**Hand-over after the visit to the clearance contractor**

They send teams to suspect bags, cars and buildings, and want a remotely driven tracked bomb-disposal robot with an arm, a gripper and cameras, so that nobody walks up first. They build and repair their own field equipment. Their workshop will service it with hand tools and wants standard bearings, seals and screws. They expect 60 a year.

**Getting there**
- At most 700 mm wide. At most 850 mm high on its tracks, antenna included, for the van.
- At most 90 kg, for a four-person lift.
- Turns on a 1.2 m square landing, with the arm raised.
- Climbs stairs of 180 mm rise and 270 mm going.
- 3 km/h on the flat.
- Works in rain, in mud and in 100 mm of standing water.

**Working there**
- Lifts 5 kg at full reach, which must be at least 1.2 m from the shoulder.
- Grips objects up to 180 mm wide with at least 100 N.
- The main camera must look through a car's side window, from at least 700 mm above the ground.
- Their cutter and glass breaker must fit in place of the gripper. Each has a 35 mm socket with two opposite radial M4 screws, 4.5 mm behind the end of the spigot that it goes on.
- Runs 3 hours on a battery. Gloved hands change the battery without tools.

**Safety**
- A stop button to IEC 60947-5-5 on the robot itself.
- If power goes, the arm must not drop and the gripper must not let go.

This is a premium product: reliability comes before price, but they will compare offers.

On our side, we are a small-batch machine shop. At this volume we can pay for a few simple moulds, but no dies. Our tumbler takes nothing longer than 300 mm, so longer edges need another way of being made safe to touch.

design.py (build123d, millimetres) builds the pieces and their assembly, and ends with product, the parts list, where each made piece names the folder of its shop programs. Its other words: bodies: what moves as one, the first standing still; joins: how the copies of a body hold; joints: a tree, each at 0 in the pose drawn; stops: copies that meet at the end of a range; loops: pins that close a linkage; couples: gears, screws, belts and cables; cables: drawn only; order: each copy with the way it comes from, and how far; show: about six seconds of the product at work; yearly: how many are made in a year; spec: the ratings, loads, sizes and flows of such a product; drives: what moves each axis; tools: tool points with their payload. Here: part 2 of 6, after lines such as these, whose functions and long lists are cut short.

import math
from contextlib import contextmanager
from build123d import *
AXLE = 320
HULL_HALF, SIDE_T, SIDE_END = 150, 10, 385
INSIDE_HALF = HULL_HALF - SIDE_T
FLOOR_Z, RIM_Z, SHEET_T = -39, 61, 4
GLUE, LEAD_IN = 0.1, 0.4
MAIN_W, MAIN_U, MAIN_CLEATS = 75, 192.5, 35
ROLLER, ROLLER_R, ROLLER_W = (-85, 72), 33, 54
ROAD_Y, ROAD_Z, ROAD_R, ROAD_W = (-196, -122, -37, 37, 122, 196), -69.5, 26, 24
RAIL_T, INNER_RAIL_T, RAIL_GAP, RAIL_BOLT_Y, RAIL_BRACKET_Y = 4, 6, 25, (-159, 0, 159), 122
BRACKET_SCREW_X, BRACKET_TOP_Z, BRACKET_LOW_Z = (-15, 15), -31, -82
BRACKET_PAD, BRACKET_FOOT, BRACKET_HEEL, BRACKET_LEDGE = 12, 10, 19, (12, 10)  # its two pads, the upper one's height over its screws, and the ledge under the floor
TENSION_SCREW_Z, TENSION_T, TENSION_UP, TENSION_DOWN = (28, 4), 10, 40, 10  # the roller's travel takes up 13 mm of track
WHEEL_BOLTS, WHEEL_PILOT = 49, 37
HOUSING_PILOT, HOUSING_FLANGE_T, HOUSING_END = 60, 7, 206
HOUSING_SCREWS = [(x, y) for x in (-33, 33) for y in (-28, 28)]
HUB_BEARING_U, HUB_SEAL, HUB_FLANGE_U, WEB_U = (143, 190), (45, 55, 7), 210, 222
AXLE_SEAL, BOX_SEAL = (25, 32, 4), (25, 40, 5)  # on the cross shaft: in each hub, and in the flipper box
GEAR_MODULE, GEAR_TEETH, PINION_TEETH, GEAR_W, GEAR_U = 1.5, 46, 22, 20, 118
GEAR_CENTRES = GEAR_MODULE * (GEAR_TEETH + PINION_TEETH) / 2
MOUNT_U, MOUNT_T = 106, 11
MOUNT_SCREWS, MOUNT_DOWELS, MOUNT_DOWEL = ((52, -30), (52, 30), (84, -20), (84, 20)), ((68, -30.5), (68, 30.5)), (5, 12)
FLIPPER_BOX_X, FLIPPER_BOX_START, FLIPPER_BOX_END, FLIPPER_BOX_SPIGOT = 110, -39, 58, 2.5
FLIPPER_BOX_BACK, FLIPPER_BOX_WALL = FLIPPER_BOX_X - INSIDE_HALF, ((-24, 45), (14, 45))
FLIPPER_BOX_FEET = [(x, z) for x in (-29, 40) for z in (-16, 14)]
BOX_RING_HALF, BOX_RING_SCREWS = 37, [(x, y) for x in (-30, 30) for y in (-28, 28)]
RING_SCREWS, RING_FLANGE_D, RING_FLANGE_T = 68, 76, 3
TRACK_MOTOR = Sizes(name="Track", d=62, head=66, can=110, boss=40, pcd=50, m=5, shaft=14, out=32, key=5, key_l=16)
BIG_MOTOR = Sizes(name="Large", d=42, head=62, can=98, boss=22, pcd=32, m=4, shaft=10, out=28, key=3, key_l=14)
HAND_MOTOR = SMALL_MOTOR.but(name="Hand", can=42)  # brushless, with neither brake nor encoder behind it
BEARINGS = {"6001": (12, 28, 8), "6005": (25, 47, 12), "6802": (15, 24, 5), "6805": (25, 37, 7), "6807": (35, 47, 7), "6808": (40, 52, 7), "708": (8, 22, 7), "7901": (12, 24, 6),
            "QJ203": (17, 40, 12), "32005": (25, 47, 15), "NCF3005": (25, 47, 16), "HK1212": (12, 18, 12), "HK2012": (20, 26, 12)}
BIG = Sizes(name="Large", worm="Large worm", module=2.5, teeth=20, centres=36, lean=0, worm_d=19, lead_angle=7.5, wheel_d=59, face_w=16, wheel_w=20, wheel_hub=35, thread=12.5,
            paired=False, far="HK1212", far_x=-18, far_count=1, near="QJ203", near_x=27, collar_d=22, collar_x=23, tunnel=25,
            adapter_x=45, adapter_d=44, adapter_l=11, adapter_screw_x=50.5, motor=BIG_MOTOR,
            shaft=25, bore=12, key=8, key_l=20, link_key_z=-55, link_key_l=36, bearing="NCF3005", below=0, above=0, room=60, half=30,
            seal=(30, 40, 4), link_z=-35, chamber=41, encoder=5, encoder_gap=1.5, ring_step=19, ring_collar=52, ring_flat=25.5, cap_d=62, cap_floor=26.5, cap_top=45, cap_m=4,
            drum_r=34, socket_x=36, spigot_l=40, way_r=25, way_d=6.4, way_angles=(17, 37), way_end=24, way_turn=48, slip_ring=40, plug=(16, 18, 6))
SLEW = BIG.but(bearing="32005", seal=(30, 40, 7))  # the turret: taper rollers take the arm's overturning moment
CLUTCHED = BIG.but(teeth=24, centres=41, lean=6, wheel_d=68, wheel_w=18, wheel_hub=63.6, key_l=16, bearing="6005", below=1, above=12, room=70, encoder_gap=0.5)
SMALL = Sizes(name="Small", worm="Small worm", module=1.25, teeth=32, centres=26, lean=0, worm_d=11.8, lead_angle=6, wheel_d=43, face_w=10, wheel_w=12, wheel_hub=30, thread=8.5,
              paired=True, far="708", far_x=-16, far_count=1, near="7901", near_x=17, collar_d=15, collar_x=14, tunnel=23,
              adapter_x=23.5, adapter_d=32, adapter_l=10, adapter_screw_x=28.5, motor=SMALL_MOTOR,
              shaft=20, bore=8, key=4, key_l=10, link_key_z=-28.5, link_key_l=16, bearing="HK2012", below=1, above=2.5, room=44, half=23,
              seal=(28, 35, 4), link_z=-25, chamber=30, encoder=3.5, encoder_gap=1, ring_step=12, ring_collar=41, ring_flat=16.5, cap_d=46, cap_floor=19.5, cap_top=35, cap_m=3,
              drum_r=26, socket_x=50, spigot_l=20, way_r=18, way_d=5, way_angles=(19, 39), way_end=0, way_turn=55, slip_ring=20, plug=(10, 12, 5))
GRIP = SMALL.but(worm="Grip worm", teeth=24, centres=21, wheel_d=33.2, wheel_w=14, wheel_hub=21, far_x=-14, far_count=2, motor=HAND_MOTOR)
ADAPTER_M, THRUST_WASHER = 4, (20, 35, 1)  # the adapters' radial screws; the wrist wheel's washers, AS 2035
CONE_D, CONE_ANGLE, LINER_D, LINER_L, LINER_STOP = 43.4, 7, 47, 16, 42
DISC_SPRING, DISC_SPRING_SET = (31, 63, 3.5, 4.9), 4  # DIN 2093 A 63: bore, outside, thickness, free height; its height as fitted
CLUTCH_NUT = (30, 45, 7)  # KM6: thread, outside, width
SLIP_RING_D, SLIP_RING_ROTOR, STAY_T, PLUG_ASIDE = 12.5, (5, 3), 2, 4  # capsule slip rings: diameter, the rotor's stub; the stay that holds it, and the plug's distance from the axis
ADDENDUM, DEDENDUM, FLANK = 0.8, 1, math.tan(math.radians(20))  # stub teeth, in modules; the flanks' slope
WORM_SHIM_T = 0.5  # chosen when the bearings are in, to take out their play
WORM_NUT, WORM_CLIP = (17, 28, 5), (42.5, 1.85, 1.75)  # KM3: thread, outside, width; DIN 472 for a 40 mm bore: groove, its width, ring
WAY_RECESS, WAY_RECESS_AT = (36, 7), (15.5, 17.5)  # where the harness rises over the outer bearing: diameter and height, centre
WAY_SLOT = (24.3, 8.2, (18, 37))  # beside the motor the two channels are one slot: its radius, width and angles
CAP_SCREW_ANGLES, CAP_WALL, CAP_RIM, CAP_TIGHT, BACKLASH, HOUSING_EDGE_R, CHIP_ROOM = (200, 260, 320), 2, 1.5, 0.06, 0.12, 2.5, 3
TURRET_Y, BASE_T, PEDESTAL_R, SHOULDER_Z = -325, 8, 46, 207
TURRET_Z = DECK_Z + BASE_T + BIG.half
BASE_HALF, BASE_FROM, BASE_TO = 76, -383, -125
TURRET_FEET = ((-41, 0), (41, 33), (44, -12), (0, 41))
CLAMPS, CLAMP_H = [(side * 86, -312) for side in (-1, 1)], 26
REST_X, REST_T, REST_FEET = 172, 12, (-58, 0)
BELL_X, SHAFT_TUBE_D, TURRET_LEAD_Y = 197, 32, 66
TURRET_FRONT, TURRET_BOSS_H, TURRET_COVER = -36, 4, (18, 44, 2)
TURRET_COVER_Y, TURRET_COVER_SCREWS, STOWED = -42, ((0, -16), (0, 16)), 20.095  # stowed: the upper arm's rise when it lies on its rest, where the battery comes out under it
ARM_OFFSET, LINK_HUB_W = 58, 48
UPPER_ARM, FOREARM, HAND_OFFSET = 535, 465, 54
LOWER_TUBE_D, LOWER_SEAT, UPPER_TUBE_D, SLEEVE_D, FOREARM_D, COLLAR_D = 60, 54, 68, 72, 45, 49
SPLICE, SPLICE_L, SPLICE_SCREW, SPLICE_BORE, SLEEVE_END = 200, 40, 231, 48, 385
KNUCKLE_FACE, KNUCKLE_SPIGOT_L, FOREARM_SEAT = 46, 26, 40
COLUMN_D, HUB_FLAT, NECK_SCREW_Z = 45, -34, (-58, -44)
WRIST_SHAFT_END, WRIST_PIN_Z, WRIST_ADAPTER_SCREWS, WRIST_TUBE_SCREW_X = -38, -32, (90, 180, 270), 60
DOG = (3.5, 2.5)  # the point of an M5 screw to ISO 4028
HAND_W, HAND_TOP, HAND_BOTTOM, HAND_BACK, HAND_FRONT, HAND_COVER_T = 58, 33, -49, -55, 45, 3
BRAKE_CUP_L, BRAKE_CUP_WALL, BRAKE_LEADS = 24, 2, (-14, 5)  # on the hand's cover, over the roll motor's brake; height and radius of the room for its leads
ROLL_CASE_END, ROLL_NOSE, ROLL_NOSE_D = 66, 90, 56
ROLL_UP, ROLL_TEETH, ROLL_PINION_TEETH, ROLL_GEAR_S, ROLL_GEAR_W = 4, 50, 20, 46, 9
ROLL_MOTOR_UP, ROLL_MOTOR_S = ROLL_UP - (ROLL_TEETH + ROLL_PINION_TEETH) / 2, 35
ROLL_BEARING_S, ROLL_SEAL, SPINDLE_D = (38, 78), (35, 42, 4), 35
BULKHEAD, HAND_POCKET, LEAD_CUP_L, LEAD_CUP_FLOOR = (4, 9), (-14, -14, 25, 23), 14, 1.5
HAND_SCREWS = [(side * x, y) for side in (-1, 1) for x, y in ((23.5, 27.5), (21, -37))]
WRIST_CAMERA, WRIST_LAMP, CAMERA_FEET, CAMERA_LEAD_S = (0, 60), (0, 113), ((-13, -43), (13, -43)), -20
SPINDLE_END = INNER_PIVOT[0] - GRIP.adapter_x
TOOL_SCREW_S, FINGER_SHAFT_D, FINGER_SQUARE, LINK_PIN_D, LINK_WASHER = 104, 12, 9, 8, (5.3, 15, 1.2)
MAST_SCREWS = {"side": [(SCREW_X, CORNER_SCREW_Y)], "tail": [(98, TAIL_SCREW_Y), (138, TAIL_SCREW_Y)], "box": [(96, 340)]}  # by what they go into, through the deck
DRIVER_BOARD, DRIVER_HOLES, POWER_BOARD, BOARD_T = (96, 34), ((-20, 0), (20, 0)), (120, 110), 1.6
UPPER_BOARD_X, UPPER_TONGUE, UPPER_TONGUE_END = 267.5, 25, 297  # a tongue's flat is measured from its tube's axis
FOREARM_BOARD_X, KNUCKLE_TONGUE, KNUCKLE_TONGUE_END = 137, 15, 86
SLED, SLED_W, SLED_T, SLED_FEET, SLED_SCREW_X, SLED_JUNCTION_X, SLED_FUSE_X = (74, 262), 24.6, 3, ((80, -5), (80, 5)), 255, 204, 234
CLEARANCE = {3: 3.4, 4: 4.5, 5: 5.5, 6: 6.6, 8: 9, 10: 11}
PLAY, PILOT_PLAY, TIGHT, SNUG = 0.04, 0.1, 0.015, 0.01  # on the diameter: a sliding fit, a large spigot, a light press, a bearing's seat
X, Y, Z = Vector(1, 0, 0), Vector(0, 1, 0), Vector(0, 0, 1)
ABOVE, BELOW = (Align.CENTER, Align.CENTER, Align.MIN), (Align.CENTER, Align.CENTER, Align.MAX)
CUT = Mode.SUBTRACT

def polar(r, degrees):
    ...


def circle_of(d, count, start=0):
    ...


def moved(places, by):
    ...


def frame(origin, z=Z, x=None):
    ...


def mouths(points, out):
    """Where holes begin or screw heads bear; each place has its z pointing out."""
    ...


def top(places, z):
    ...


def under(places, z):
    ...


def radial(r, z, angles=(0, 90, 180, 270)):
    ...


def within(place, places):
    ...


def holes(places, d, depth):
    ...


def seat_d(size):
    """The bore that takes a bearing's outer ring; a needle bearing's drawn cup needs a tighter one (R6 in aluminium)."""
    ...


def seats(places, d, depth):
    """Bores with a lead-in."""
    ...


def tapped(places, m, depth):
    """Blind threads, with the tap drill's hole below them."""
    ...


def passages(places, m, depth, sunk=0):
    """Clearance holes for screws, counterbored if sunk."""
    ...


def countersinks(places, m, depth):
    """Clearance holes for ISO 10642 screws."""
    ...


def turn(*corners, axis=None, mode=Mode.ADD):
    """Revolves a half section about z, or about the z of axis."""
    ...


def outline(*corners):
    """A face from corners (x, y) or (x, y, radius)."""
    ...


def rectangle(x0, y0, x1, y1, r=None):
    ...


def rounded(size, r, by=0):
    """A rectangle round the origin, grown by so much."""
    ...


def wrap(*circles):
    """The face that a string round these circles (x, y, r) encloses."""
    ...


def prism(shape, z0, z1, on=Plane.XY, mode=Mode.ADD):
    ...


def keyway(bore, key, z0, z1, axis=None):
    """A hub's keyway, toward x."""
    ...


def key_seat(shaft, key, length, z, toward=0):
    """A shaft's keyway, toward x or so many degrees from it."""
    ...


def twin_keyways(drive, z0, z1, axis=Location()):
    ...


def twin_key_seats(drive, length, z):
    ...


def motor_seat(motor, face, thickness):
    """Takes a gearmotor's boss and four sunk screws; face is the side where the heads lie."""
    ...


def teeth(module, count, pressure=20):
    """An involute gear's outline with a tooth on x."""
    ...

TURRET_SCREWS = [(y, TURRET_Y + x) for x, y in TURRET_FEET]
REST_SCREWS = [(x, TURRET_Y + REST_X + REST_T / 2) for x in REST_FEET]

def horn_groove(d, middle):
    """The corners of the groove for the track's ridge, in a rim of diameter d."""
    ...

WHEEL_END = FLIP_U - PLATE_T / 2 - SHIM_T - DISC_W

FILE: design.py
def make_axle_housing():
    """z is u."""
    seat, wide = seat_d("6808"), BEARINGS["6808"][2]
    flange, (inner, outer) = HULL_HALF + HOUSING_FLANGE_T, HUB_BEARING_U
    with BuildPart() as housing:
        prism(rectangle(-42, -36, 42, 36, 8), HULL_HALF, flange)
        turn((0, inner), (HOUSING_PILOT - PILOT_PLAY, inner, 0.5), (HOUSING_PILOT - PILOT_PLAY, HULL_HALF), (62, HULL_HALF), (62, HOUSING_END, 1), (0, HOUSING_END))
        holes(under([(0, 0)], inner), 48, HOUSING_END - inner)
        seats(under([(0, 0)], inner), seat, wide)
        seats(top([(0, 0)], outer + wide + 1), seat, wide + 1)
        seats(top([(0, 0)], HOUSING_END), HUB_SEAL[1], HOUSING_END - outer - wide - 1)
        passages(top(HOUSING_SCREWS, flange), 5, HOUSING_FLANGE_T)
    return housing.part


CLIP_GROOVE_D, CLIP_GROOVE_W = 37.5, 1.85  # DIN 471, for a 40 mm shaft
CLIP_WALL, CLIP_T, CLIP_GAP = 4, 1.7, 10  # the spiral ring for that groove: its width, its two turns' thickness, and the gap between its ends
GEAR_HUB_W = HUB_BEARING_U[0] - CLIP_GROOVE_W - GEAR_U


def wheel_hub(*clips):
    """z is u; each circlip's groove ends at one of clips."""
    bore, _, wide = BEARINGS["6808"]
    d, start, shoulder, pilot = bore + TIGHT, clips[0] - 5, HUB_BEARING_U[1] + wide, WHEEL_PILOT - PILOT_PLAY
    grooves = [corner for u in clips for corner in ((d, u - CLIP_GROOVE_W), (CLIP_GROOVE_D, u - CLIP_GROOVE_W), (CLIP_GROOVE_D, u), (d, u))]
    with BuildPart() as hub:
        turn((27, start), (d, start, 0.5), *grooves, (d, shoulder), (HUB_SEAL[0], shoulder, 0.8), (HUB_SEAL[0], HUB_FLANGE_U),
             (60, HUB_FLANGE_U, 0.5), (60, WEB_U, 0.5), (pilot, WEB_U), (pilot, WHEEL_END + 5, 0.5), (27, WHEEL_END + 5))
        seats(top([(0, 0)], WHEEL_END + 5), AXLE_SEAL[1], AXLE_SEAL[2])
        holes(top(circle_of(WHEEL_BOLTS, 6), WEB_U), 4, WEB_U - HUB_FLANGE_U)
        if GEAR_U in clips:
            key_seat(bore, 8, GEAR_W, GEAR_U + GEAR_HUB_W / 2)
    return hub.part


def make_drive_hub():
    return wheel_hub(GEAR_U, HUB_BEARING_U[0])


def make_idler_hub():
    return wheel_hub(HUB_BEARING_U[0])


def spur_gear(module, count, width, bore, key, hub_w=None):
    length = hub_w or width
    with BuildPart() as gear:
        prism(teeth(module, count), 0, width)
        if hub_w:
            Cylinder(bore / 2 + 6, hub_w, align=ABOVE)
        seats(top([(0, 0)], length) if hub_w else under([(0, 0)], 0), bore, length)
        keyway(bore, key, 0, length)
    return gear.part


def make_track_gear():
    return spur_gear(GEAR_MODULE, GEAR_TEETH, GEAR_W, BEARINGS["6808"][0], 8, GEAR_HUB_W)


def make_track_pinion():
    return spur_gear(GEAR_MODULE, PINION_TEETH, GEAR_W, TRACK_MOTOR.shaft, TRACK_MOTOR.key)


def make_motor_mount():
    """x runs from the axle toward the middle of the hull; z is u."""
    plate = MOUNT_U + MOUNT_T
    with BuildPart() as mount:
        prism(rectangle(26.5, -37, 92, 37, 6), MOUNT_U, INSIDE_HALF)
        prism(outline((20, -40), (45, -40), (45, -24), (76, -24, 7), (76, 24, 7), (45, 24), (45, 40), (20, 40)), plate, INSIDE_HALF, mode=CUT)
        motor_seat(TRACK_MOTOR, frame((GEAR_CENTRES, 0, plate), Z, X), MOUNT_T)
        tapped(top(MOUNT_SCREWS, INSIDE_HALF), 5, 13)
        holes(top(MOUNT_DOWELS, INSIDE_HALF), MOUNT_DOWEL[0] - SNUG, 9)
    return mount.part


RAIL_SCREWS = [(end * RAIL_BRACKET_Y + x, BRACKET_LOW_Z) for end in (-1, 1) for x in BRACKET_SCREW_X]
RAIL_U = MAIN_U - RAIL_GAP / 2 - INNER_RAIL_T


def rail(inner):
    """Its ends rise with the track, 3.5 clear of the teeth."""
    t = INNER_RAIL_T if inner else RAIL_T
    with BuildPart() as plate:
        prism(outline((-276, -83, 2), (-200, -92, 20), (200, -92, 20), (276, -83, 2), (276, -78, 2), (205, -59, 20), (-205, -59, 20), (-276, -78, 2)), 0, t)
        for side in (-1, 1):
            prism(rectangle(side * 80 - 22, -85, side * 80 + 22, -66, 3), 0, t, mode=CUT)
            prism(outline((side * 208, -85, 3), (side * 264, -79.5, 1.5), (side * 208, -66, 3)), 0, t, mode=CUT)
        holes(top([(y, ROAD_Z) for y in ROAD_Y], t), 8, t)
        holes(top([(y, ROAD_Z) for y in RAIL_BOLT_Y] + RAIL_SCREWS * inner, t), 5 if inner else CLEARANCE[5], t)
    return plate.part


def make_inner_rail():
    return rail(True)


def make_outer_rail():
    return rail(False)


def make_rail_bracket():
    """z is u. The hull stands on its ledge; the road wheels' moment presses its heel on the side plate and pulls on the screws below."""
    pad, foot, heel, belly, (ledge, ledge_t) = HULL_HALF + BRACKET_PAD, RAIL_U - BRACKET_FOOT, BRACKET_TOP_Z + BRACKET_HEEL, FLOOR_Z - SHEET_T, BRACKET_LEDGE
    section = outline((heel, HULL_HALF), (heel, pad - 3), (heel - 3, pad), (-44, pad, 4.5), (-56, RAIL_U), (BRACKET_LOW_Z - 7, RAIL_U), (BRACKET_LOW_Z - 7, foot), (-68, foot, 4.5),
                      (belly - ledge_t, HULL_HALF - 2, 4.5), (belly - ledge_t, HULL_HALF - ledge), (belly, HULL_HALF - ledge), (belly, HULL_HALF))
    with BuildPart() as bracket:
        prism(section, -23, 23, Plane.YZ)
        prism(wrap(*[(y, HULL_HALF - 2.6, 2.6) for y in (belly, belly + 5)]), -23, 23, Plane.YZ, CUT)  # clears the floor's edge
        passages(top([(x, BRACKET_TOP_Z) for x in BRACKET_SCREW_X], pad), 6, BRACKET_PAD)
        passages(top([(x, BRACKET_LOW_Z) for x in BRACKET_SCREW_X], RAIL_U), 5, BRACKET_FOOT)
    return bracket.part


def ring(bore, d, length, edge=0.3):
    with BuildPart() as part:
        turn((bore, 0), (d, 0, edge), (d, length, edge), (bore, length, 0.3))
    return part.part


def make_rail_spacer():
    return ring(CLEARANCE[5], 11, RAIL_GAP)


def make_road_wheel():
    d = 2 * ROAD_R
    with BuildPart() as wheel:
        turn((10.2, 0), (d, 0, 1), *horn_groove(d, ROAD_W / 2), (d, ROAD_W, 1), (10.2, ROAD_W, 0.3))
    return wheel.part


def make_road_wheel_pin():
    end, d = RAIL_T - 0.5, 8 - PLAY
    with BuildPart() as pin:
        turn((0, -end), (d, -end, 0.5), (d, 0), (10, 0), (10, RAIL_GAP), (d, RAIL_GAP), (d, RAIL_GAP + end, 0.5), (0, RAIL_GAP + end))
    return pin.part


def make_tension_arm():
    low, high = min(TENSION_SCREW_Z) - TENSION_UP, max(TENSION_SCREW_Z) + TENSION_DOWN
    with BuildPart() as arm:
        prism(rectangle(-13.5, low - 14, 13.5, ROLLER[1] + 15, 12), 0, TENSION_T)
        prism(wrap((0, low, 3.75), (0, high, 3.75)), 0, TENSION_T, mode=CUT)
        holes(top([(0, ROLLER[1])], TENSION_T), 10, TENSION_T)
    return arm.part


ROLLER_FROM = MAIN_U - ROLLER_W / 2 - HULL_HALF - TENSION_T


def make_tension_axle():
    """z starts at the arm; two flats on its head take a 17 mm spanner."""
    head = ROLLER_FROM + ROLLER_W + 0.5
    with BuildPart() as axle:
        turn((0, 0.5 - TENSION_T), (10, 0.5 - TENSION_T, 1), (10, -2.5), (8, -2.5), (8, 0), (14, 0), (14, head), (20, head), (20, head + 4, 1), (0, head + 4))
        prism(rectangle(-20, -20, 20, 20) - rectangle(-20, -8.5, 20, 8.5), head, head + 4, mode=CUT)
    return axle.part


def make_tension_roller():
    with BuildPart() as roller:
        turn((14.2, -ROLLER_FROM + 0.5), (22, -ROLLER_FROM + 0.5), (22, 0), (2 * ROLLER_R, 0, 1.5), *horn_groove(2 * ROLLER_R, ROLLER_W / 2), (2 * ROLLER_R, ROLLER_W, 1.5), (14.2, ROLLER_W))
        holes(top(circle_of(40, 8), ROLLER_W), 10, ROLLER_W)
    return roller.part


# ======== Worm drives

def pitch_d(drive):
    """The wheel's. The large wheel's teeth are shifted half a module outward from it, which thickens their roots."""
    return drive.module * drive.teeth / math.cos(math.radians(drive.lead_angle))


def worm_d(drive, modules=0):
    """The worm's pitch diameter, or the one that lies so many modules further out."""
    return drive.worm_d + 2 * modules * drive.module


def worm_lead(drive):
    return round(math.pi * pitch_d(drive) / drive.teeth, 3)


def worm_groove(drive, d):
    """Width of the thread's groove at diameter d."""
    return worm_lead(drive) / 2 + BACKLASH + (d - worm_d(drive)) * FLANK


def worm_axis(drive, side):
    """The worm's place in its drive: z toward the motor, x toward the wheel."""
    return Rot(0, 0, -side * drive.lean) * frame((0, side * drive.centres, 0), X, -side * Y)


def far_end(drive):
    return drive.far_x - drive.far_count * BEARINGS[drive.far][2]


def near_end(drive):
    return drive.near_x + BEARINGS[drive.near][2]


def motor_reach(drive):
    """How far the gearmotor's shaft goes into the worm."""
    return drive.motor.out - drive.adapter_l


def worm_journals(drive, stock=0):
    """Diameter, start and end of the two journals; stock is what the lathe leaves on them for grinding.
    The far one slides into its bearing at the bottom of a blind bore: the large worm's is the needles' raceway, and the others' rings are clamped to its shoulder by the preload."""
    far_d, near_d, start = BEARINGS[drive.far][0] + stock, BEARINGS[drive.near][0] + stock, far_end(drive) + 0.5
    far = (far_d - SNUG, start, drive.far_x if drive.paired else drive.far_x + 0.5)
    return far, (near_d + SNUG, drive.near_x, drive.adapter_x if drive.paired else near_end(drive) - 0.5)


def worm_blank(drive, stock=0):
    """Chamfered at both ends of the thread, so that this starts blunt. The large one ends in the thread for its lock nut."""
    tip, neck, end, nut = worm_d(drive, ADDENDUM), worm_d(drive, -DEDENDUM) - 0.1, drive.adapter_x, WORM_NUT[0]
    (far_d, start, shoulder), (near_d, _, seat) = worm_journals(drive, stock)
    crest, cone = drive.thread - round((tip - neck) / 2 * math.tan(math.radians(30)), 1), drive.collar_x - round((drive.collar_d - neck) / 2)
    tail = [(near_d, end, 0.5 + stock / 2)] if drive.paired else [(near_d, seat), (nut - 1.5, seat), (nut - 1.5, seat + 1.5), (nut, seat + 1.5), (nut, end, 0.6)]
    with BuildPart() as blank:
        turn((0, start), (far_d, start, 0.5 + stock / 2), (far_d, shoulder), (neck, shoulder), (neck, -drive.thread), (tip, -crest), (tip, crest), (neck, drive.thread),
             (neck, cone), (drive.collar_d, drive.collar_x), (drive.collar_d, drive.near_x), (near_d, drive.near_x), *tail, (0, end))
        seats(top([(0, 0)], end), drive.motor.shaft, motor_reach(drive) + CHIP_ROOM)
    return blank.part


def worm(drive):
    """Single right-hand thread; the gearmotor's shaft is keyed into its near end."""
    tip, root, lead = worm_d(drive, ADDENDUM), worm_d(drive, -DEDENDUM), worm_lead(drive)
    turns, blank = math.ceil(drive.thread / lead + 0.4), worm_blank(drive)
    groove = [(d / 2, 0, side * worm_groove(drive, d) / 2) for d, side in ((root, -1), (tip + 1, -1), (tip + 1, 1), (root, 1))]
    one_turn = Solid.sweep(Face(Wire.make_polygon(groove)), Wire([Edge.make_helix(lead, lead, root / 2)]), is_frenet=True)
    with BuildPart() as part:
        add(blank)
        for k in range(-turns, turns):
            add(Pos(0, 0, k * lead) * one_turn, mode=CUT)
        keyway(drive.motor.shaft, drive.motor.key, drive.adapter_x - motor_reach(drive), drive.adapter_x)
    return part.part


def make_large_worm():
    return worm(BIG)


def make_small_worm():
    return worm(SMALL)


def make_grip_worm():
    return worm(GRIP)


def gap_edge(drive, q, z, side):
    """The point at radius q and height z to which the worm's thread sweeps out a tooth gap on x, as the two roll together."""
    tip, lead, angles = worm_d(drive, DEDENDUM) / 2, worm_lead(drive), []
    furthest = math.acos(min((drive.centres - math.sqrt(tip ** 2 - z ** 2)) / q, 1))
    for turned in (furthest * k / 60 for k in range(-60, 61)):
        depth = drive.centres - q * math.cos(turned)
        half = lead / 4 + BACKLASH / 2 + (worm_d(drive) / 2 - math.hypot(depth, z)) * FLANK
        along = q * math.sin(turned) - lead * math.atan2(z, depth) / math.tau
        angles.append(side * turned + (half - side * along) / (pitch_d(drive) / 2))
    return Vector(*polar(q, side * math.degrees(max(angles))), z)


def tooth_gap(drive):
    """Lofted through sections across the wheel's face; its floor follows the worm."""
    sections = []
    for z in ((drive.face_w + 0.4) * k / 6 for k in range(-3, 4)):
        floor = drive.centres - math.sqrt((worm_d(drive, DEDENDUM) / 2) ** 2 - z ** 2)
        rim = min(drive.wheel_d / 2 + 0.3, floor + (ADDENDUM + DEDENDUM) * drive.module + 0.8)
        left, right = ([gap_edge(drive, floor + (rim - floor) * f, z, side) for f in (0, 0.08, 0.2, 0.4, 0.6, 0.8, 1)] for side in (-1, 1))
        flanks = [Edge.make_spline(points, parameters=[0, 0.08, 0.2, 0.4, 0.6, 0.8, 1]) for points in (right, left)]
        crown = (left[-1] + right[-1]) / 2 + X
        sections.append(Wire([Edge.make_line(left[0], right[0]), flanks[0], Edge.make_three_point_arc(right[-1], crown, left[-1]), flanks[1]]))
    return Solid.make_loft(sections)


def wheel_blank(drive, bore, stock=0):
    half, face, bore = drive.wheel_w / 2, drive.face_w / 2, bore - stock
    with BuildPart() as blank:
        turn((bore, -half), (drive.wheel_hub, -half), (drive.wheel_hub, -face), (drive.wheel_d, -face), (drive.wheel_d, face), (drive.wheel_hub, face), (drive.wheel_hub, half), (bore, half, LEAD_IN + stock / 2))
    return blank.part


def throated_wheel(drive, bore):
    """Its teeth wrap round the worm; one of them lies on x."""
    blank, gap = wheel_blank(drive, bore), tooth_gap(drive)
    with BuildPart() as wheel:
        add(blank)
        Torus(drive.centres, worm_d(drive, -ADDENDUM) / 2, rotation=(0, 0, 180 / drive.teeth), mode=CUT)
        with PolarLocations(0, drive.teeth, 180 / drive.teeth):
            add(gap, mode=CUT)
    return wheel.part


def worm_wheel(drive):
    toothed = throated_wheel(drive, drive.shaft)
    with BuildPart() as wheel:
        add(toothed)
        twin_keyways(drive, -drive.wheel_w / 2, drive.wheel_w / 2)
    return wheel.part


def make_large_worm_wheel():
    return worm_wheel(BIG)


def make_wrist_wheel():
    return worm_wheel(SMALL)


CLUTCH_BACK, CLUTCH_FACE = -CLUTCHED.wheel_w / 2, CLUTCHED.wheel_w / 2
CLUTCH_KEY_Z = CLUTCH_BACK - CLUTCHED.below + CLUTCHED.key_l / 2
CLUTCH_KEYWAY_END = CLUTCH_KEY_Z + CLUTCHED.key_l / 2 + 0.5


def cone_d(along):
    return CONE_D - 2 * along * math.tan(math.radians(CONE_ANGLE))


def flipper_wheel_blank(stock):
    blank = wheel_blank(CLUTCHED, LINER_STOP)
    with BuildPart() as wheel:
        add(blank)
        turn((0, CLUTCH_BACK), (LINER_D + 2 * LEAD_IN, CLUTCH_BACK), (LINER_D - stock, CLUTCH_BACK + LEAD_IN + stock / 2), (LINER_D - stock, CLUTCH_BACK + LINER_L), (0, CLUTCH_BACK + LINER_L), mode=CUT)
    return wheel.part


def make_flipper_wheel():
    """Only friction turns the cross shaft with it."""
    toothed = throated_wheel(CLUTCHED, LINER_STOP)
    with BuildPart() as wheel:
        add(toothed)
        seats(under([(0, 0)], CLUTCH_BACK), LINER_D, LINER_L)
    return wheel.part


def make_clutch_liner():
    d, end = LINER_D + 0.05, CLUTCH_BACK + LINER_L
    with BuildPart() as liner:
        turn((CONE_D, CLUTCH_BACK), (d, CLUTCH_BACK), (d, end, 0.5), (cone_d(LINER_L), end))
    return liner.part


def make_clutch_hub():
    """Keyed on the cross shaft between its bearings. The disc spring sits on its step, and the nut on its thread."""
    start, end, cone, (m, _, _) = CLUTCH_BACK - CLUTCHED.below, CLUTCH_FACE + CLUTCHED.above, LINER_L - 0.5, CLUTCH_NUT
    pilot, step, nut = DISC_SPRING[0] - 0.3, CLUTCH_FACE - 0.3, CLUTCH_FACE + DISC_SPRING_SET - 1
    with BuildPart() as hub:
        turn((BIG.shaft, start, LEAD_IN), (35, start), (35, CLUTCH_BACK), (CONE_D, CLUTCH_BACK), (cone_d(cone), CLUTCH_BACK + cone), (cone_d(cone), step, 0.5), (pilot, step), (pilot, nut - 1.5),
             (m - 2, nut - 1.5), (m - 2, nut + 0.5), (m, nut + 0.5), (m, end, 0.8), (BIG.shaft, end))
        twin_keyways(CLUTCHED, start, CLUTCH_KEYWAY_END)
    return hub.part


FINGER_PIN_TURN = 90 / GRIP.teeth  # a quarter of a tooth: turned over, the same wheel meshes on the worm's other side


def make_finger_wheel():
    toothed = throated_wheel(GRIP, FINGER_SHAFT_D)
    with BuildPart() as wheel:
        add(toothed)
        holes(radial(18, 0, [FINGER_PIN_TURN]), 4, 29)
    return wheel.part


def adapter_features(drive, face):
    """The side that faces the worm's near bearing, with the motor's sunk screws."""
    motor_seat(drive.motor, face, drive.adapter_l)
    holes([face], sum(BEARINGS[drive.near][:2]) / 2 + 1, 0.6)


def motor_adapter(drive):
    """z starts at the worm's bearing."""
    d = drive.adapter_d - PLAY
    with BuildPart() as adapter:
        turn((0, 0), (d, 0, 0.5), (d, drive.adapter_l, 0.5), (0, drive.adapter_l))
        adapter_features(drive, frame((0, 0, 0), -Z, X))
        holes(radial(d / 2, drive.adapter_screw_x - drive.adapter_x), ADAPTER_M, d / 2)
    return adapter.part


def make_large_motor_adapter():
    return motor_adapter(BIG)


def make_small_motor_adapter():
    return motor_adapter(SMALL)


def bearing_bottom(drive):
    return -drive.wheel_w / 2 - drive.below - BEARINGS[drive.bearing][2]


def bearing_top(drive):
    return drive.wheel_w / 2 + drive.above + BEARINGS[drive.bearing][2]


def shaft_top(drive):
    return bearing_top(drive) + drive.encoder_gap + drive.encoder


LINK_SHAFT_END = BIG.link_z - LINK_HUB_W + 0.5


def joint_shaft(drive):
    """Hollow for the leads. An arm joint's has a slip ring in its mouth; the turret's mouth is flared."""
    d, collar, seat, start, end = drive.shaft, bearing_top(drive), drive.shaft + TIGHT, shaft_top(drive), LINK_SHAFT_END
    capsule, floor = SLIP_RING_D + GLUE, start - drive.slip_ring
    bore = [(drive.bore, start, 3), (drive.bore, end, 1)] if drive is SLEW else [(capsule, start, LEAD_IN), (capsule, floor), (drive.bore, floor), (drive.bore, end + 17), (10, end + 17), (10, end)]
    with BuildPart() as shaft:
        turn((d - PLAY, end, 0.5), (d - PLAY, -collar - 0.5), (seat, -collar), (seat, collar), (d + 3, collar), (d + 3, collar + drive.encoder_gap), (d, collar + drive.encoder_gap), (d, start, 0.3), *bore)
        twin_key_seats(drive, drive.key_l + drive.key, 0)
        twin_key_seats(drive, drive.link_key_l, drive.link_key_z)
        if drive is not SLEW:
            prism(wrap((0, -ARM_OFFSET - 3, 5), (0, -ARM_OFFSET + 6, 5)), -d, 0, Plane.YZ, CUT)  # the leads are drawn out here when the link is on; the edges are deburred
    return shaft.part


def make_joint_shaft():
    return joint_shaft(BIG)


def make_turret_column():
    return joint_shaft(SLEW)

def wrist_rounds():
    """Diameter, start and end of what is ground on the wrist's shaft: the hand's seat with the lower needles' raceway, the wheel's seat, and the upper raceway."""
    half, race = SMALL.wheel_w / 2, SMALL.shaft - SNUG
    return (race, WRIST_SHAFT_END, -half), (SMALL.shaft + TIGHT, -half, half), (race, half + SMALL.above - THRUST_WASHER[2], shaft_top(SMALL))


def make_wrist_shaft(stock=0):
    """Hardened and ground, as the needles run on it. Its collar and the wheel lie between two thrust washers."""
    (lower, end, step), (seat, _, collar), (upper, race, start) = [(d + stock, z0, z1) for d, z0, z1 in wrist_rounds()]
    capsule, floor, edge = SLIP_RING_D + GLUE, start - SMALL.slip_ring, 0.5 + stock / 2
    with BuildPart() as shaft:
        turn((lower, end, edge), (lower, step - 0.5), (seat, step), (seat, collar), (SMALL.wheel_hub, collar), (SMALL.wheel_hub, race), (upper, race), (upper, start, edge),
             (capsule, start, LEAD_IN), (capsule, floor), (SMALL.bore, floor), (SMALL.bore, end, 1))
        twin_key_seats(SMALL, SMALL.key_l + SMALL.key, 0)
        twin_key_seats(SMALL, SMALL.link_key_l, SMALL.link_key_z)
        holes(radial(SMALL.shaft / 2 + stock, WRIST_PIN_Z, [0]), DOG[0] + 0.1, SMALL.shaft / 2)  # takes the point of the screw that keeps the hand on
    return shaft.part


def seal_sleeve(drive):
    return ring(drive.shaft, drive.seal[0], -drive.link_z - bearing_top(drive), 0.5)


def make_seal_sleeve():
    return seal_sleeve(BIG)


def make_turret_sleeve():
    return seal_sleeve(SLEW)


def make_end_disc():
    return ring(CLEARANCE[10], 40, 3, 1)


def way_point(drive, side, angle, r=None):
    """Where the harness channel lies beside the worm, so many degrees from z toward the wheel: y and z."""
    up, toward = polar(r or drive.way_r, angle)
    return side * (drive.centres - toward), up


def cap_screws(drive, side, r):
    return radial(r, bearing_top(drive) - BEARINGS[drive.bearing][2] + 5, [side * a for a in CAP_SCREW_ANGLES])


def stay_place(drive, side):
    """On the ring's face, with x toward where the harness rises."""
    return Pos(0, 0, shaft_top(drive) + 0.5) * Rot(0, 0, side * drive.way_turn)


def stay_screws(drive):
    return [polar((drive.chamber + drive.ring_collar) / 4, a) for a in (180, 270)]


def joint_ring(drive, side):
    """Holds the outer bearing all round, the encoder's reader and the slip ring's stay; the harness rises past its flat."""
    d, seat, shoulder, face = drive.room - PLAY, seat_d(drive.bearing), bearing_top(drive), shaft_top(drive) + 0.5
    start, place = shoulder - BEARINGS[drive.bearing][2], stay_place(drive, side)
    with BuildPart() as part:
        turn((seat, start, 0.5), (d, start, 0.5), (d, drive.cap_floor - 0.1), (drive.ring_collar, drive.cap_floor - 0.1), (drive.ring_collar, face, 0.5), (drive.chamber, face, 0.3),
             (drive.chamber, shoulder), (seat, shoulder))
        prism(rectangle(drive.ring_flat, -d, d, d), drive.ring_step - face, 0, Plane(place), CUT)
        holes(cap_screws(drive, side, d / 2), drive.cap_m, (d - seat) / 2 + 1)
        tapped(within(place, top(stay_screws(drive), 0)), 3, 5)
    return part.part


def make_joint_ring():
    return joint_ring(BIG, 1)


def make_wrist_ring():
    return joint_ring(SMALL, -1)


def stay(drive):
    """Keeps the slip ring's rotor from turning with the shaft, and carries the plug of its leads."""
    along, across, _ = drive.plug
    with BuildPart() as part:
        prism(wrap(*[(x, y, 3.2) for x, y in stay_screws(drive)], *[(k * (along / 2 - 2), PLUG_ASIDE + across - 2, 2) for k in (1, -1)]), 0, STAY_T)
        passages(top(stay_screws(drive), STAY_T), 3, STAY_T)
        holes(top([(0, 0)], STAY_T), SLIP_RING_ROTOR[0] + 0.2, STAY_T)
    return part.part


def make_joint_stay():
    return stay(BIG)


def make_wrist_stay():
    return stay(SMALL)


def joint_cap(drive):
    """A cup, pressed in when the slip ring is plugged up and levered off by its groove."""
    d, rim, inside, roof, groove = drive.cap_d + CAP_TIGHT, drive.cap_d - 2 * CAP_RIM, drive.cap_d - 2 * CAP_WALL, drive.cap_top - CAP_WALL, drive.cap_top - 3
    with BuildPart() as cap:
        turn((rim, drive.cap_floor), (d, drive.cap_floor, 0.5), (d, groove - 1.5), (d - 1.6, groove - 1.5), (d - 1.6, groove), (d, groove), (d, drive.cap_top, 1.5), (0, drive.cap_top), (0, roof),
             (inside, roof), (inside, groove - 2.5), (rim, groove - 2.5))
    return cap.part


def make_joint_cap():
    return joint_cap(BIG)


def make_wrist_cap():
    return joint_cap(SMALL)


def make_bearing_ring():
    """Closes the flipper box."""
    d, seat, shoulder, face = CLUTCHED.room - PILOT_PLAY, seat_d(CLUTCHED.bearing), bearing_top(CLUTCHED), shaft_top(CLUTCHED)
    start, flange = shoulder - BEARINGS[CLUTCHED.bearing][2], CLUTCHED.half + RING_FLANGE_T
    with BuildPart() as part:
        prism(rounded((2 * BOX_RING_HALF,) * 2, 6), CLUTCHED.half, flange)
        turn((0, start), (d, start, 0.5), (d, flange), (54, flange), (54, face, 1), (0, face))
        seats(under([(0, 0)], start), seat, shoulder - start)
        seats(top([(0, 0)], face), CLUTCHED.chamber, face - shoulder)
        passages(top(BOX_RING_SCREWS, flange), 4, RING_FLANGE_T)
    return part.part


def make_turret_ring():
    d, seat, start, face, shoulder = SLEW.room - PLAY, seat_d(SLEW.bearing), SLEW.wheel_w / 2, SLEW.half + RING_FLANGE_T, bearing_top(SLEW) + WORM_SHIM_T
    with BuildPart() as part:
        turn((seat, start, 0.5), (d, start, 0.5), (d, SLEW.half), (RING_FLANGE_D, SLEW.half), (RING_FLANGE_D, face, 0.5), (SLEW.chamber, face, 0.5), (SLEW.chamber, shoulder), (seat, shoulder))
        passages(ring_screws(face), 4, RING_FLANGE_T)
    return part.part


def ring_screws(z):
    return top(circle_of(RING_SCREWS, 4, 45), z)


def worm_clip_x():
    """Where the groove of the large worm's circlip begins."""
    return near_end(BIG) + WORM_SHIM_T + WORM_CLIP[2] - WORM_CLIP[1]


def drive_room(drive, side, back, front, mouth):
    """Cuts the wheel's room from z = back to front, the worm's tunnel out to x = mouth, and all their seats."""
    far_d, near_d, seat = (seat_d(size) for size in (drive.far, drive.near, drive.bearing))
    far_outside, seal, inner = BEARINGS[drive.far][1], drive.seal[1], -drive.wheel_w / 2 - drive.below
    seats(top([(0, 0)], front), drive.room, front - inner)
    seats(top([(0, 0)], inner), seat, inner - bearing_bottom(drive))
    seats(under([(0, 0)], back), seal, bearing_bottom(drive) - back)
    floor, clip = far_end(drive), worm_clip_x()
    if drive.paired:  # a pair of angular contact bearings, set by the shim under the adapter
        near = [(drive.tunnel, drive.near_x - 1), (near_d, drive.near_x - 1), (near_d, drive.adapter_x - 0.2), (drive.adapter_d, drive.adapter_x - 0.2)]
    else:  # a four-point bearing between a shoulder and a circlip takes the thrust both ways
        near = [(drive.tunnel, drive.near_x - 1.5), (32, drive.near_x - 1.5), (32, drive.near_x), (near_d, drive.near_x), (near_d, clip), (WORM_CLIP[0], clip), (WORM_CLIP[0], clip + WORM_CLIP[1]),
                (near_d, clip + WORM_CLIP[1]), (near_d, drive.adapter_x), (drive.adapter_d, drive.adapter_x)]
    turn((0, floor - 0.5), (far_outside - 5, floor - 0.5), (far_outside - 5, floor), (far_d, floor), (far_d, drive.far_x), (drive.tunnel, drive.far_x), *near,
         (drive.adapter_d, mouth - LEAD_IN), (drive.adapter_d + 2 * LEAD_IN, mouth), (0, mouth), axis=worm_axis(drive, side), mode=CUT)


def round_worm(drive, side, r, x, angles=(0, 90, 180, 270)):
    """Places round the worm's axis; 0 faces the wheel."""
    return within(worm_axis(drive, side), radial(r, x, angles))


FLIPPER_BOX_SCREWS = round_worm(CLUTCHED, 1, BIG.half, BIG.adapter_screw_x, (90, 270))
MOTOR_X = BIG.adapter_x + BIG.adapter_l


def make_flipper_box():
    """Centred in the side plate's axle bore, and screwed to that plate and the floor, which share the flippers' torque. Its end is square to the worm."""
    spigot, nose, lean = HOUSING_PILOT - PILOT_PLAY, FLIPPER_BOX_BACK - FLIPPER_BOX_SPIGOT, math.radians(CLUTCHED.lean)
    end = [(FLIPPER_BOX_END / math.cos(lean) + y * math.tan(lean), y) for y in (FLOOR_Z, RIM_Z)]
    (mast_x, mast_y), = MAST_SCREWS["box"]
    with BuildPart() as box:
        prism(outline((FLIPPER_BOX_START, FLOOR_Z, 2), *end, (FLIPPER_BOX_START, RIM_Z, 8)), FLIPPER_BOX_BACK, BIG.half)
        turn((0, nose), (spigot, nose, 0.5), (spigot, FLIPPER_BOX_BACK), (0, FLIPPER_BOX_BACK))
        holes(under([(0, 0)], nose), 53, FLIPPER_BOX_SPIGOT + 3)  # room for the idler hub's end
        drive_room(CLUTCHED, 1, FLIPPER_BOX_BACK + 3, BIG.half, FLIPPER_BOX_END)
        countersinks(FLIPPER_BOX_SCREWS, ADAPTER_M, 12)
        tapped(under(FLIPPER_BOX_WALL, FLIPPER_BOX_BACK), 6, 12)
        tapped(top(BOX_RING_SCREWS, BIG.half), 4, 8.2)
        tapped(mouths([(x, FLOOR_Z, z) for x, z in FLIPPER_BOX_FEET], -Y), 5, 10)
        holes(top([(4, RIM_Z + 14.5)], BIG.half), 40, 13)  # room for the decks' nuts
        tapped([frame((AXLE - mast_y, RIM_Z, FLIPPER_BOX_X - mast_x), Y)], 5, 10.5)  # at the rear: for the mast
    return box.part


# ======== Turret and arm

TURRET_SIDE = -BIG.centres - 25
TURRET_TUBE_SCREWS = round_worm(BIG, -1, 25, BIG.adapter_screw_x, [180]) + round_worm(BIG, -1, BIG.half, BIG.adapter_screw_x, [270])


TURRET_COVER_PLACE = frame((TURRET_FRONT, TURRET_COVER_Y, 0), -X, Y)


def make_turret_housing():
    """In its drive's axes: z points down, x to the tail."""
    with BuildPart() as housing:
        with BuildSketch(Plane.XY.offset(-BIG.half)) as plan:
            Circle(PEDESTAL_R)
            add(outline((0, PEDESTAL_R), (0, 0), (TURRET_FRONT, 0), (TURRET_FRONT, -54, 3), (19, -54, 6.5), (23, TURRET_SIDE, 2), (MOTOR_X, TURRET_SIDE, 2), (MOTOR_X, PEDESTAL_R, 8)))
            fillet(plan.vertices().sort_by_distance((TURRET_FRONT, -28, 0))[0], 6.5)
        extrude(amount=2 * BIG.half)
        chamfer(housing.edges().group_by(Axis.Z)[0], 1.5)
        turn((0, -BIG.half), (80, -BIG.half), (80, -BIG.half - TURRET_BOSS_H, 1), (0, -BIG.half - TURRET_BOSS_H))
        drive_room(SLEW, -1, -BIG.half - TURRET_BOSS_H, BIG.half, MOTOR_X)
        holes([TURRET_COVER_PLACE * Pos(4, 0)], 3.5, -TURRET_FRONT + BIG.far_x - BEARINGS[BIG.far][2])  # greases the worm's needles
        tapped(within(TURRET_COVER_PLACE, top(TURRET_COVER_SCREWS, 0)), 3, 7)
        passages(TURRET_TUBE_SCREWS, 5, 12)
        tapped(ring_screws(BIG.half), 4, 9)
        tapped(top(TURRET_FEET, BIG.half), 5, 15)
    return housing.part


def make_turret_cover():
    w, h, t = TURRET_COVER
    with BuildPart() as cover:
        prism(rectangle(-w / 2, -h / 2, w / 2, h / 2, 2), 0, t)
        passages(top(TURRET_COVER_SCREWS, t), 3, t)
    return cover.part


def make_turret_base():
    with BuildPart() as base:
        prism(outline((-BASE_HALF, BASE_FROM, 8), (BASE_HALF, BASE_FROM, 8), (BASE_HALF, -270, 20), (24, -215, 20), (24, BASE_TO, 8), (-BASE_HALF, BASE_TO, 8)), 0, BASE_T)
        holes(top([(0, TURRET_Y)], BASE_T), RING_FLANGE_D + 2, BASE_T)
        passages(top(TURRET_SCREWS + REST_SCREWS, BASE_T), 5, BASE_T)
    return base.part


def make_base_clamp():
    """Reaches over the base's edge, toward +x."""
    with BuildPart() as clamp:
        prism(outline((-12, 0), (9, 0), (9, BASE_T), (20, BASE_T), (20, CLAMP_H - 3), (17, CLAMP_H), (-9, CLAMP_H), (-12, CLAMP_H - 3)), -20, 20, Plane.XZ)
        passages(top([(0, 0)], CLAMP_H), 6, CLAMP_H)
    return clamp.part


def make_shaft_tube():
    """Carries the turret's gearmotor; z is the drive's x."""
    start, plug, bell = BIG.adapter_x, BIG.adapter_d - PLAY, BELL_X - 10
    with BuildPart() as tube:
        turn((27, start), (plug, start, 0.5), (plug, MOTOR_X + 3, 1), (SHAFT_TUBE_D, MOTOR_X + 3), (SHAFT_TUBE_D, bell + 1), (50, bell + 1, 1), (50, BELL_X + BIG.adapter_l, 0.5),
             (BIG.adapter_d, BELL_X + BIG.adapter_l, LEAD_IN), (BIG.adapter_d, BELL_X), (22, BELL_X), (22, start + 1), (27, start + 1))
        holes(radial(plug / 2, BIG.adapter_screw_x), 5, plug / 2)
        passages(radial(25, BELL_X + BIG.adapter_screw_x - start), ADAPTER_M, 10)
    return tube.part


def make_turret_shaft():
    """Lengthens the gearmotor's shaft; z is the drive's x."""
    deep = motor_reach(BIG)
    start, d = BIG.adapter_x - deep, BIG_MOTOR.shaft - PLAY
    with BuildPart() as shaft:
        turn((0, start), (d, start, 0.5), (d, BIG.adapter_x + 0.5), (17, BIG.adapter_x + 0.5, 0.5), (17, BELL_X, 0.5), (0, BELL_X))
        key_seat(BIG_MOTOR.shaft, BIG_MOTOR.key, BIG_MOTOR.key_l, start + deep / 2)
        seats(top([(0, 0)], BELL_X), BIG_MOTOR.shaft, deep + CHIP_ROOM)
        keyway(BIG_MOTOR.shaft, BIG_MOTOR.key, BELL_X - deep, BELL_X)
    return shaft.part


def make_arm_rest():
    """Stands astride the shaft tube; y is up from the base. Its top has no lip, so that the arm can turn away as soon as it is raised 2 degrees."""
    r = SHAFT_TUBE_D / 2 + 0.2
    with BuildPart() as rest:
        prism(outline((-66, 0), (8, 0), (8, 122.64, 2), (-66, 126, 2)), 0, REST_T)
        prism(wrap((-BIG.centres, BIG.half, r), (-BIG.centres, -r, r)), 0, REST_T, mode=CUT)
        tapped(mouths([(x, 0, REST_T / 2) for x in REST_FEET], -Y), 5, 15)
    return rest.part


HUB_X = (-ARM_OFFSET - BIG.link_z, LINK_HUB_W - ARM_OFFSET - BIG.link_z)
LINK_AXIS = frame((0, 0, 0), X, Z)


def link_hub():
    """The head that is keyed on a joint shaft: the shaft lies along x, the link leaves toward -z."""
    with BuildPart() as hub:
        prism(wrap((0, 0, 26), (-26, HUB_FLAT, 0), (26, HUB_FLAT, 0)), *HUB_X, Plane.YZ)
        chamfer(hub.faces().sort_by(Axis.X)[-1].edges(), 1.5)
        seats(mouths([(HUB_X[0], 0, 0)], -X), BIG.shaft, LINK_HUB_W)
        twin_keyways(BIG, *HUB_X, LINK_AXIS)
    return hub.part


NECK_FOOT = TURRET_Z - BIG.link_z - SHOULDER_Z
NECK_KEYWAY_END = NECK_FOOT + BIG.link_z - BIG.link_key_z + BIG.link_key_l / 2 + 1


def make_neck():
    with BuildPart() as neck:
        add(link_hub())
        turn((0, NECK_FOOT), (COLUMN_D, NECK_FOOT, 1), (COLUMN_D, HUB_FLAT), (0, HUB_FLAT))
        seats(under([(0, 0)], NECK_FOOT), BIG.shaft, LINK_HUB_W)
        holes(under([(0, 0)], NECK_FOOT), 12, -NECK_FOOT)
        twin_keyways(BIG, NECK_FOOT, NECK_KEYWAY_END)
        holes([m for z in NECK_SCREW_Z for m in radial(COLUMN_D / 2, z, [90])], 6, COLUMN_D / 2)
    return neck.part


KNUCKLE_SCREW, KNUCKLE_SCREW_ANGLES = KNUCKLE_FACE + KNUCKLE_SPIGOT_L / 2, (30, 150, 210, 330)  # round the forearm, where a driver passes the upper arm


def tongue(d, flat):
    """What is left of a circle beyond x = flat."""
    return Face(Wire.make_circle(d / 2)) & rectangle(flat, -d, d, d)


def make_knuckle():
    end, d = -KNUCKLE_FACE - KNUCKLE_SPIGOT_L, FOREARM_SEAT - PLAY
    with BuildPart() as knuckle:
        add(link_hub())
        turn((0, end), (d, end, 0.7), (d, -KNUCKLE_FACE), (FOREARM_D, -KNUCKLE_FACE), (FOREARM_D, HUB_FLAT), (0, HUB_FLAT))
        holes(under([(0, 0)], end), 22, 50)
        holes(under([(0, 0)], end), 12, -end)
        holes(radial(d / 2, -KNUCKLE_SCREW, [a + 90 for a in KNUCKLE_SCREW_ANGLES]), 4, d / 2)
        prism(Rot(0, 0, -90) * tongue(FOREARM_SEAT - 1.5, KNUCKLE_TONGUE), -KNUCKLE_TONGUE_END, end)  # carries the boards' sled
        holes(mouths([(x, -KNUCKLE_TONGUE, -z) for z, x in SLED_FEET], Y), 3, 6)
    return knuckle.part


def joint_housing(drive, side, barrel_d, seat, nose_r):
    """A drum round the wheel that flows into a barrel, which continues the arm's tube. The large ones are bonded into their tubes by the spigot."""
    a, r, cheek, end, spigot = drive.centres, barrel_d / 2, drive.drum_r + 2, drive.socket_x + drive.spigot_l, seat - PILOT_PLAY
    profile = wrap((0, 0, drive.drum_r), (cheek, a - r - 3, 0), (cheek, a + r + 1, 0), (nose_r - drive.drum_r, a + r + 1 - nose_r, nose_r))
    with BuildPart() as housing:
        prism(profile, -r - 1, r + 1, Plane.XY if side > 0 else Plane.XY.rotated((180, 0, 0)))
        prism(wrap((side * a, 0, r), *[(-side * cheek, side * k * r, 0) for k in (1, -1)]), -cheek, cheek + 1, Plane.YZ, Mode.INTERSECT)
        on_flank = lambda p: abs(math.hypot(max(side * p.Y - a, 0), p.Z) - r) < 0.01
        fillet(housing.edges().filter_by(lambda e: on_flank(e @ 0.5) and (e @ 0.5).X < cheek - 0.1 and not (e.geom_type == GeomType.LINE and abs((e % 0).X) > 0.99)), HOUSING_EDGE_R)
        neck = [(barrel_d, cheek), (barrel_d, drive.socket_x)] if drive.socket_x > cheek else []
        turn((0, cheek), *neck, (spigot, drive.socket_x), (spigot, end, 1), (0, end), axis=worm_axis(drive, side))
        drive_room(drive, side, -r, r, end)
        seats(top([(0, 0)], r), drive.cap_d, r - drive.cap_floor)
        holes(mouths([(end, *way_point(drive, side, angle)) for angle in drive.way_angles], X), drive.way_d, end - drive.way_end)  # the harness channels
        countersinks(cap_screws(drive, side, drive.drum_r), drive.cap_m, drive.drum_r - drive.room / 2 + 1)
        if drive is BIG:
            holes(top([WAY_RECESS_AT], drive.cap_floor), *WAY_RECESS)
            prism(wrap(*[(*way_point(drive, side, angle, WAY_SLOT[0]), WAY_SLOT[1] / 2) for angle in WAY_SLOT[2]]), drive.adapter_x, end, Plane.YZ, CUT)
            passages(round_worm(drive, side, spigot / 2, drive.adapter_screw_x), ADAPTER_M, 12)
        else:
            countersinks(round_worm(drive, side, r, drive.adapter_screw_x, WRIST_ADAPTER_SCREWS), ADAPTER_M, 9)
            holes(round_worm(drive, side, spigot / 2, WRIST_TUBE_SCREW_X), 4, 6)
    return housing.part


def make_shoulder_housing():
    return joint_housing(BIG, 1, LOWER_TUBE_D, LOWER_SEAT, 26)


def make_elbow_housing():
    return joint_housing(BIG, 1, UPPER_TUBE_D, LOWER_TUBE_D, 30)


def make_wrist_housing():
    return joint_housing(SMALL, -1, FOREARM_D + 1, FOREARM_SEAT, 16)


def make_lower_tube():
    """z is the shoulder drive's x, as in the upper tube."""
    start, end, d, boss = BIG.socket_x, SPLICE + SPLICE_L, LOWER_TUBE_D - PLAY, SPLICE_SCREW - 9
    with BuildPart() as tube:
        turn((LOWER_SEAT, start, 0.5), (d, start), (d, end, 0.7), (SPLICE_BORE, end), (SPLICE_BORE, boss), (LOWER_SEAT - 1, boss),
             (LOWER_SEAT - 1, start + BIG.spigot_l + 2), (LOWER_SEAT, start + BIG.spigot_l + 2))
        countersinks(radial(LOWER_TUBE_D / 2, BIG.adapter_screw_x), ADAPTER_M, 5)
        holes(radial(d / 2, SPLICE_SCREW), 5, 8)
        prism(tongue(d - 1.4, UPPER_TONGUE), end, UPPER_TONGUE_END)  # carries the driver board
        holes(mouths([(UPPER_TONGUE, 0, UPPER_BOARD_X + x) for x, _ in DRIVER_HOLES], -X), 3, 6)
    return tube.part


def make_board_sled():
    """Carries the wrist's driver board, the camera's junction and the hand's fuse, which are plugged up before the tube goes over them. x runs from the elbow's axis."""
    with BuildPart() as sled:
        prism(rectangle(SLED[0], -SLED_W / 2, SLED[1], SLED_W / 2, 3), 0, SLED_T)
        passages(top(SLED_FEET, SLED_T), 3, SLED_T)
        holes(top([(SLED_SCREW_X, 0)] + moved(DRIVER_HOLES, (FOREARM_BOARD_X, 0)), SLED_T), 3, SLED_T)
    return sled.part


def make_upper_tube():
    end, seat = UPPER_ARM - BIG.socket_x, UPPER_ARM - BIG.socket_x - BIG.spigot_l - 2
    with BuildPart() as tube:
        turn((LOWER_TUBE_D, SPLICE, 0.5), (SLEEVE_D - 6, SPLICE), (SLEEVE_D, SPLICE + 8), (SLEEVE_D, SLEEVE_END), (UPPER_TUBE_D, SLEEVE_END + 4), (UPPER_TUBE_D, end), (LOWER_TUBE_D, end, 0.5),
             (LOWER_TUBE_D, seat), (LOWER_TUBE_D - 1, seat), (LOWER_TUBE_D - 1, SPLICE + SPLICE_L), (LOWER_TUBE_D, SPLICE + SPLICE_L))
        for place in radial(UPPER_TUBE_D / 2, (SPLICE + SLEEVE_END) / 2):
            with Locations(place):
                Box(*[SLEEVE_END - SPLICE - 22 if abs(way.Z) > 0.5 else 40 for way in (place.x_axis.direction, place.y_axis.direction)], 4, align=ABOVE, mode=CUT)
        countersinks(radial(UPPER_TUBE_D / 2, SPLICE_SCREW), 5, 6)
        countersinks(radial(UPPER_TUBE_D / 2, UPPER_ARM - BIG.adapter_screw_x), ADAPTER_M, 6)
    return tube.part


def make_forearm_tube():
    """z runs from the elbow's axis."""
    start, end, bore = KNUCKLE_FACE, FOREARM - SMALL.socket_x, FOREARM_SEAT - 1
    floors = start + KNUCKLE_SPIGOT_L + 2, end - SMALL.spigot_l - 2
    with BuildPart() as tube:
        turn((FOREARM_SEAT, start, 0.5), (FOREARM_D, start), (FOREARM_D, end - 22), (COLLAR_D, end - 20), (COLLAR_D, end, 1), (FOREARM_SEAT, end, 0.5), (FOREARM_SEAT, floors[1]), (bore, floors[1]),
             (bore, floors[0]), (FOREARM_SEAT, floors[0]))
        countersinks(radial(FOREARM_D / 2, KNUCKLE_SCREW, KNUCKLE_SCREW_ANGLES) + radial(COLLAR_D / 2, FOREARM - WRIST_TUBE_SCREW_X), 4, 6)
        countersinks(radial(FOREARM_D / 2, SLED_SCREW_X, [0]), 3, 5)
    return tube.part


# ======== Hand and gripper

def hand_section():
    half = HAND_W / 2
    return outline((-half, HAND_BOTTOM, 10), (half, HAND_BOTTOM, 10), (half, HAND_TOP, 4), (-half, HAND_TOP, 4))


HAND_SIDE = frame((-HAND_W / 2, 0, 0), -X, Y)
HAND_BOSS_L, HAND_BORE_L, HAND_KEYWAY_L = bearing_bottom(SMALL) - SMALL.link_z - 0.5, SMALL.link_z - WRIST_SHAFT_END, 12
WRIST_PIN = frame((-HAND_OFFSET - WRIST_PIN_Z, HAND_TOP, 0), Y)


def make_hand_body():
    """z is s. The roll motor lies below, the gripper's motor turns above it."""
    seat = seat_d("6807")
    with BuildPart() as body:
        prism(hand_section(), HAND_BACK, HAND_FRONT)
        prism(rectangle(*HAND_POCKET, 6.5), HAND_BACK, BULKHEAD[0], mode=CUT)
        prism(rectangle(-5, -22, 5, -8), HAND_BACK, HAND_BACK + 8, mode=CUT)  # the roll motor's leads
        holes(under([(0, ROLL_MOTOR_UP)], HAND_BACK), HAND_MOTOR.d + 1, ROLL_MOTOR_S - HAND_BACK)
        motor_seat(HAND_MOTOR, frame((0, ROLL_MOTOR_UP, HAND_FRONT), Z, X), HAND_FRONT - ROLL_MOTOR_S)
        seats(top([(0, ROLL_UP)], HAND_FRONT), seat, HAND_FRONT - ROLL_BEARING_S[0])
        for d, floor in ((41, ROLL_BEARING_S[0] - 1), (HAND_MOTOR.d + 2, BULKHEAD[1]), (SLIP_RING_D + GLUE, BULKHEAD[0])):
            holes(top([(0, ROLL_UP)], HAND_FRONT), d, HAND_FRONT - floor)
        # The boss runs in the wrist's seal; the shaft stops on the floor of its bore
        turn((0, 0), (SMALL.seal[0], 0), (SMALL.seal[0], HAND_BOSS_L, 0.8), (0, HAND_BOSS_L), axis=HAND_SIDE)
        seats([HAND_SIDE * Pos(0, 0, HAND_BOSS_L)], SMALL.shaft + SNUG, HAND_BOSS_L + HAND_BORE_L)
        holes([HAND_SIDE], SMALL.bore, HAND_W / 2 + HAND_POCKET[0] + 1)
        twin_keyways(SMALL, -HAND_KEYWAY_L, HAND_BOSS_L, HAND_SIDE)
        holes([WRIST_PIN], 5, HAND_TOP)
        holes(mouths([(0, HAND_TOP, CAMERA_LEAD_S)], Y), 8, 11)
        holes(mouths([(x, HAND_TOP, s) for x, s in CAMERA_FEET], Y), 4, 14)
        tapped(top(HAND_SCREWS, HAND_FRONT) + under(HAND_SCREWS, HAND_BACK), 3, 9)
    return body.part


def make_hand_cover():
    """Its cup goes over the roll motor's brake and leads."""
    up_to, r = BRAKE_LEADS
    cup = lambda wall: wrap((0, ROLL_MOTOR_UP, HAND_MOTOR.d / 2 + 0.5 + wall), (0, up_to, r + wall))
    with BuildPart() as cover:
        prism(hand_section(), 0, HAND_COVER_T)
        prism(cup(BRAKE_CUP_WALL), -BRAKE_CUP_L, 0)
        prism(cup(0), BRAKE_CUP_WALL - BRAKE_CUP_L, HAND_COVER_T, mode=CUT)
        passages(top(HAND_SCREWS, HAND_COVER_T), 3, HAND_COVER_T)
    return cover.part


def make_roll_case():
    seat, wide = seat_d("6807"), BEARINGS["6807"][2]
    room = ROLL_GEAR_S + ROLL_GEAR_W + 0.5
    with BuildPart() as case:
        prism(hand_section(), HAND_FRONT, ROLL_CASE_END)
        turn((0, ROLL_CASE_END), (ROLL_NOSE_D, ROLL_CASE_END), (ROLL_NOSE_D, ROLL_NOSE, 2), (0, ROLL_NOSE), axis=Pos(0, ROLL_UP))
        holes(under([(0, ROLL_UP)], HAND_FRONT), ROLL_TEETH + 3.5, room - HAND_FRONT)
        seats(under([(0, ROLL_UP)], room), seat, ROLL_BEARING_S[1] + wide - room)
        seats(top([(0, ROLL_UP)], ROLL_NOSE), ROLL_SEAL[1], ROLL_NOSE - room)
        holes(under([(0, ROLL_MOTOR_UP)], HAND_FRONT), ROLL_PINION_TEETH + 4, room - HAND_FRONT)
        passages(top(HAND_SCREWS, ROLL_CASE_END), 3, ROLL_CASE_END - HAND_FRONT, 3.5)
    return case.part


def make_spindle():
    """Its front end is the tool face: a 35 mm spigot with two radial M4 threads."""
    (start, outer), wide, bulkhead = ROLL_BEARING_S, BEARINGS["6807"][2], SPINDLE_END - GRIP.adapter_l
    seat, spigot = SPINDLE_D + TIGHT, SPINDLE_D - PLAY
    with BuildPart() as spindle:
        turn((HAND_MOTOR.d + 1, start), (seat, start, 0.5), (seat, start + wide), (38, start + wide), (38, outer), (seat, outer), (seat, ROLL_NOSE + 0.5), (spigot, ROLL_NOSE + 1),
             (spigot, SPINDLE_END, 0.5), (0, SPINDLE_END), (0, bulkhead), (HAND_MOTOR.d + 1, bulkhead))
        prism(teeth(1, ROLL_TEETH) - Face(Wire.make_circle(18)), ROLL_GEAR_S, ROLL_GEAR_S + ROLL_GEAR_W)
        adapter_features(GRIP, frame((0, 0, SPINDLE_END), Z, X))
        holes(radial(SPINDLE_D / 2, TOOL_SCREW_S, (0, 180)), 4, SPINDLE_D / 2)
    return spindle.part
